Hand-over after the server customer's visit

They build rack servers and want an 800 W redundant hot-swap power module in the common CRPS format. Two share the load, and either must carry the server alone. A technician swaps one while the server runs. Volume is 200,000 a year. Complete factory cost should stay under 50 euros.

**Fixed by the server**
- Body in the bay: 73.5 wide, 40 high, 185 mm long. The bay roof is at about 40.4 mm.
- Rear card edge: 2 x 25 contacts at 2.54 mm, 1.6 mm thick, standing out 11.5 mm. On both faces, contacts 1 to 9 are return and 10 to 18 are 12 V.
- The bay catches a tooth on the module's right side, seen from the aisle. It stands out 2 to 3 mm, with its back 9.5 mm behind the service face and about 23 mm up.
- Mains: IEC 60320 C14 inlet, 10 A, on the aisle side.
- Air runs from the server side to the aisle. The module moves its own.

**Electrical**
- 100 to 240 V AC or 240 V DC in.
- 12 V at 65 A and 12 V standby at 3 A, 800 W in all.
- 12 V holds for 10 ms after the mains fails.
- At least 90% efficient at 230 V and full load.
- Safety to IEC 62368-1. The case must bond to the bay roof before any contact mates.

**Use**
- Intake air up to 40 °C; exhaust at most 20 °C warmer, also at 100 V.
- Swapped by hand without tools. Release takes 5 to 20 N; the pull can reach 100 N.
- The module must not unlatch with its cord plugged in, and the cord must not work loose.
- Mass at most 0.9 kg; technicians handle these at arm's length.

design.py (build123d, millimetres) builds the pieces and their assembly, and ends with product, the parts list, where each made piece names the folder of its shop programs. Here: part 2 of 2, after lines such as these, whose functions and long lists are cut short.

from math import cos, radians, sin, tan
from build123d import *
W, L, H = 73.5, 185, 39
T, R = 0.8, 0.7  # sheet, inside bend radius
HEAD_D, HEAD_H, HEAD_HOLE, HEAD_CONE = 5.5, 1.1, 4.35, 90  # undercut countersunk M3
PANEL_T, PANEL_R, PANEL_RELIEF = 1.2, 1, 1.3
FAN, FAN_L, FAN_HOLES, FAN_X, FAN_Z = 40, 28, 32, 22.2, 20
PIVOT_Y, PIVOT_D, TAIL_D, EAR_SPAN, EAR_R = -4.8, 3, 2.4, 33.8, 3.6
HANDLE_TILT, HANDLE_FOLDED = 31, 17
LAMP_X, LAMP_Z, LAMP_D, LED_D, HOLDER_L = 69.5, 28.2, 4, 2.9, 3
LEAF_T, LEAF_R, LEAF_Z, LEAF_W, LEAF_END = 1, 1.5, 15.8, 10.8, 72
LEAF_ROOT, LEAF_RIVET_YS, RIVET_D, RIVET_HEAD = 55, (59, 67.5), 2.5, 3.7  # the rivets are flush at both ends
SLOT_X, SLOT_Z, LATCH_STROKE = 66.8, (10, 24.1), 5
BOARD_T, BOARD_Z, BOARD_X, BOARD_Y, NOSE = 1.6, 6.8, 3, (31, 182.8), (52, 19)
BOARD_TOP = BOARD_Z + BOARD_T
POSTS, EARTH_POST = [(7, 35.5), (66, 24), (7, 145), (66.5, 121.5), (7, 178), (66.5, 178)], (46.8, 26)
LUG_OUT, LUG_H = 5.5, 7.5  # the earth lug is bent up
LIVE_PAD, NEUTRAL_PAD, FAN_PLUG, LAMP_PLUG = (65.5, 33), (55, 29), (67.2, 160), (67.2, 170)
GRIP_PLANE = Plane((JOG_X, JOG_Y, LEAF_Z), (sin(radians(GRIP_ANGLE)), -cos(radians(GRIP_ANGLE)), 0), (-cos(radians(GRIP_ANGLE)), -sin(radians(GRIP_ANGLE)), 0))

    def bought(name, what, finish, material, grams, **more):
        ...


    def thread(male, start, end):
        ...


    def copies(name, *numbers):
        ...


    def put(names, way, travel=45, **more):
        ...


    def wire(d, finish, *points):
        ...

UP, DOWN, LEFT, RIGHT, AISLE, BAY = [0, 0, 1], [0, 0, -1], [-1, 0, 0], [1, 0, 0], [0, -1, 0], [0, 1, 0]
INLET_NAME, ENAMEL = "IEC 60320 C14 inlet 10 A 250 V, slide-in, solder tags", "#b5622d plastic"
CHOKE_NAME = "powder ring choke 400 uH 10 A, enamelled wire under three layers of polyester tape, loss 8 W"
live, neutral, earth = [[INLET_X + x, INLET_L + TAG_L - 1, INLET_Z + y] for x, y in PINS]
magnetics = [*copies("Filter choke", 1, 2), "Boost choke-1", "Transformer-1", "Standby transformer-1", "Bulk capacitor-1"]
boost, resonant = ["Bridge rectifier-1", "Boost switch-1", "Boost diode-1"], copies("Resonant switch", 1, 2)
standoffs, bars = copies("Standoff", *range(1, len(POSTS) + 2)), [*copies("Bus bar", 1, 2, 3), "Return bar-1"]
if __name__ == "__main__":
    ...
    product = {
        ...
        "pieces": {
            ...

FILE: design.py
            **bought("Boost choke", CHOKE_NAME, ENAMEL, "copper", 50),
            **bought("Choke tape", CHOKE_NAME, "#d9b420 plastic", "PET", 0.6),
            **bought("Bulk capacitor", "electrolytic capacitor 470 uF 450 V 105 C, 25.4 x 60", "#2b2420 plastic", "aluminium 1050-H14", 45),
            **bought("Transformer", "resonant transformer PQ32/25, 16:1:1, 80 uH with 16 uH in series, loss 9 W", "#d9b420 plastic", "copper", 100),
            **bought("Standby transformer", "flyback transformer RM8, 650 uH, 12 V 3 A, with 15 V bias winding", "#d9b420 plastic", "copper", 14),
            **bought("Silicone bed", "neutral-cure silicone adhesive V0", "white rubber", "silicone", 0.6),
            **bought("Standoff", "knurled rivet standoff for 0.8 sheet, M3 x 6", "zinc steel", "cold-heading steel C10C", 0.9, set=True, threads=[thread(False, BOARD_Z, 0)]),
            **bought("Cover screw", "undercut countersunk screw M3 x 4, thread lock", "nickel", "cold-heading steel C10C", 0.3, threads=[thread(True, -HEAD_H, -4)]),
            **bought("Leaf rivet", "countersunk rivet 2.5 x 2.5", "zinc steel", "cold-heading steel C10C", 0.09, set=True),
            **bought("Pivot rivet", "semi-tubular shoulder rivet, shoulder 3 x 1.7, tail 2.4", "nickel", "cold-heading steel C10C", 0.3, set=True),
            **bought("Earth lug", "crimp ring terminal DIN 46234 3-1, bent 90 degrees", "tin", "copper", 0.5),
            **bought("Toothed washer", "toothed lock washer DIN 6798 A 3.2", "zinc steel", "spring steel", 0.06),
            **bought("Wave washer", "wave washer 3.2 x 7 x 0.25, one wave, 0.9 high", "zinc steel", "spring steel", 0.06, flexible=True),
            "Fan screw": {"bought": "TAPPING 3.5x9.5", "finish": "nickel"},
            "Device screw": {"bought": "ISO7045 M3x10"},  # with a locking patch
            "Board screw": {"bought": "ISO7045 M3x6"},  # with a locking patch, but for the earth screw
        },
        "bodies": {"case": [], "handle": ["Handle bail-1", "Handle bar-1", "Cord strap-1"], "rotor": ["Fan rotor-1"]},
        "joins": [
            ["Front panel-1", "Tray-1", "weld"],  # spot welds
            *[[post, "Tray-1", "stake"] for post in standoffs],
            ["Cover-1", "Grounding spring-1", "stake"],
            ["Latch grip-1", "Latch leaf-1", "snap"],
            ["Lamp holder-1", "Front panel-1", "snap"],
            ["Status lamp-1", "Lamp holder-1", "glue"],  # a dab of silicone
            ["Handle bar-1", "Handle bail-1", "overmould"],
            ["Cord strap-1", "Handle bar-1", "tie"],  # looped round the bar and closed on its own hooks
            ["Header-1", "Control card-1", "solder"],
            *[[part, "Main board-1", "solder"] for part in ["Header-1", *magnetics, *boost, *resonant, *bars]],
            *[[bar, "Main board-1", "press"] for bar in bars],
            *[[part, "Main board-1", "glue"] for part in ("Boost choke-1", "Transformer-1", "Silicone bed-1")],  # silicone, against shock
            ["Bulk capacitor-1", "Silicone bed-1", "glue"],
            *[[film, "Cover-1", "glue"] for film in ("Roof film-1", "Rating label-1", "Part label-1")],
            *[[film, "Tray-1", "glue"] for film in ("Floor film-1", "Wall film-1", "Wall film-2")],
            ["Serial label-1", "Rating label-1", "glue"],
            ["Hub label-1", "Front panel-1", "glue"],
        ],
        "joints": [
            # The handle folds down or up. Folded down, the strap hangs below the floor, so on a bench the module is lifted
            {"name": "handle", "type": "hinge", "on": "case", "moves": "handle", "at": [FAN_X, PIVOT_Y, FAN_Z], "axis": LEFT, "lifted": True,
             "range": [HANDLE_FOLDED - HANDLE_TILT, 180 - HANDLE_FOLDED - HANDLE_TILT], "holds_by": ["Wave washer-1", "Handle bail-1"]},
            {"name": "fan", "type": "hinge", "on": "case", "moves": "rotor", "at": [FAN_X, 0, FAN_Z], "axis": BAY},
        ],
        "limbs": [{"name": "latch", "of": "Latch leaf-1", "box": [[60, -30, 0], [80, LEAF_ROOT, H]], "at": [W - T - LEAF_T / 2, LEAF_ROOT, LEAF_Z],
                   "axis": DOWN, "range": [0, LATCH_STROKE], "with": ["Latch grip-1"]}],
        "stops": [{"joint": "latch", "at": LATCH_STROKE, "between": ["latch", "Front panel-1"]}],
        # Live, neutral, fan, lamp, earth. The inlet is wired before the board goes in, and lifts out on its leads.
        "cables": [
            wire(2.2, "brown plastic", (live, BAY), ([60, 26, 22], UP), ([63, 30, 30], [1, 1, 0]), ([*LIVE_PAD, BOARD_TOP], DOWN)),
            wire(2.2, "blue plastic", (neutral, BAY), ([54, 29, 32], BAY), ([53, 35, 28], DOWN), ([*NEUTRAL_PAD, BOARD_TOP], DOWN)),
            wire(2.4, "black plastic", ([FAN_X + 18, PANEL_T + FAN_L, 30], BAY), ([47, 50, 35], BAY), ([47, 105, 35], BAY), ([64, 135, 32], BAY),
                 ([*FAN_PLUG, BOARD_TOP + 6], DOWN)),
            *[wire(1, "grey plastic", ([LAMP_X, 9, LAMP_Z + k], BAY), ([68, 50, 34 + k], BAY), ([68, 140, 34 + k], BAY),
                   ([LAMP_PLUG[0], LAMP_PLUG[1] + 2 * k, BOARD_TOP + 6], DOWN)) for k in (-1, 0, 1)],
            wire(2.2, "#9bc53d plastic", (earth, BAY), ([50, 28, 27], UP), ([47.5, 24, 33], AISLE), ([EARTH_POST[0], EARTH_POST[1] - LUG_OUT, BOARD_Z + LUG_H], DOWN)),
        ],

        "order": [
            {"group": "handle", "steps": [put("Handle bail-1", UP), put("Handle bar-1", UP)]},  # the bar is moulded on
            put("Tray-1", UP), put(standoffs, UP), put("Front panel-1", AISLE),
            # The handle is riveted on while nothing stands before the panel
            put("@handle", AISLE), put(copies("Wave washer", 1, 2), AISLE), put("Pivot rivet-1", RIGHT, 5), put("Pivot rivet-2", LEFT, 5),
            {"put": ["Latch leaf-1"], "path": [[-3.9, 0, 0], [0, -85, 0]]}, put(copies("Leaf rivet", 1, 2), RIGHT),
            put("Floor film-1", UP), put("Wall film-1", RIGHT, 20), put("Wall film-2", LEFT, 20),
            {"group": "boost", "steps": [put("Boost heat sink-1", UP), put("Thermal pad-1", RIGHT), put(boost, RIGHT), put(copies("Device screw", 1, 2, 3), RIGHT)]},
            {"group": "resonant", "steps": [put("Resonant heat sink-1", UP), put(resonant, RIGHT), put(copies("Device screw", 4, 5), RIGHT)]},
            {"group": "card", "steps": [put("Control card-1", UP), put("Header-1", LEFT)]},
            {"group": "board", "steps": [put("Main board-1", UP), put(bars, UP), put("@boost", UP), put("@resonant", UP), put(copies("Board screw", 7, 8, 9, 10), DOWN),
                                         put([*magnetics, "Choke tape-1"], UP), put("@card", UP), {"put": ["Silicone bed-1"], "in_place": "poured"}]},
            put("@board", UP), put(copies("Board screw", 1, 2, 3, 4, 5, 6), UP),
            put(["Inlet-1", *copies("Inlet pin", 1, 2), "Inlet earth pin-1"], UP),
            put("Earth lug-1", UP), put("Toothed washer-1", UP), put("Board screw-11", UP),
            put("Lamp holder-1", AISLE), {"put": ["Status lamp-1"], "path": [[0, 13, 0], [0, 0, 20]]},
            put(["Fan-1", "Fan rotor-1"], UP), put(copies("Fan screw", 2, 4), AISLE), put("Hub label-1", AISLE),
            put(copies("Fan screw", 1, 3), AISLE, aside={part: [0, -8, 14] for part in ("Handle bail-1", "Handle bar-1")}),  # the handle is swung out for the lower two
            put("Latch grip-1", list(GRIP_PLANE.x_dir)),
            {"group": "cover", "steps": [put("Grounding spring-1", UP), put("Cover-1", UP), put("Roof film-1", DOWN)]}, put("@cover", UP),
            put("Cover screw-1", UP), put(copies("Cover screw", 2, 3), LEFT), put("Cover screw-4", RIGHT),
            put(["Rating label-1", "Part label-1"], UP), put("Serial label-1", UP), {"put": ["Cord strap-1"], "in_place": "wound"},
        ],
        "show": [
            {"light": True, "seconds": 0.3}, {"move": {"fan": 1800}, "seconds": 2, "steady": True}, {"move": {"handle": 90 - HANDLE_TILT}, "seconds": 1.2},
            {"move": {"latch": LATCH_STROKE}, "seconds": 0.8}, {"move": {"latch": 0}, "seconds": 0.5}, {"move": {"handle": 0}, "seconds": 1.2},
        ],
        "part_of": "rack server",
        "spec": {
            "size": [None, None, 40], "grams": 780, "volts": 230, "watts": 800,  # height with the fingers pressed; it takes 100 to 240 V
            "mates": [["Tray-1", "CRPS"], ["Inlet-1", "C14"], ["Front panel-1", "fan 40 seat"]],
            "swap": {"pull": AISLE, "grip": "Handle bar-1", "release": "latch", "tools": False},
            "air": {"in": BAY, "watts": 66, "rise": 15},
            "amps": {"Bus bar-3": 16, "Return bar-1": 20},  # their share, beside four layers of 70 um foil
            "loads": [{"on": "Handle bar-1", "newtons": 100, "way": AISLE}],
        },
    }
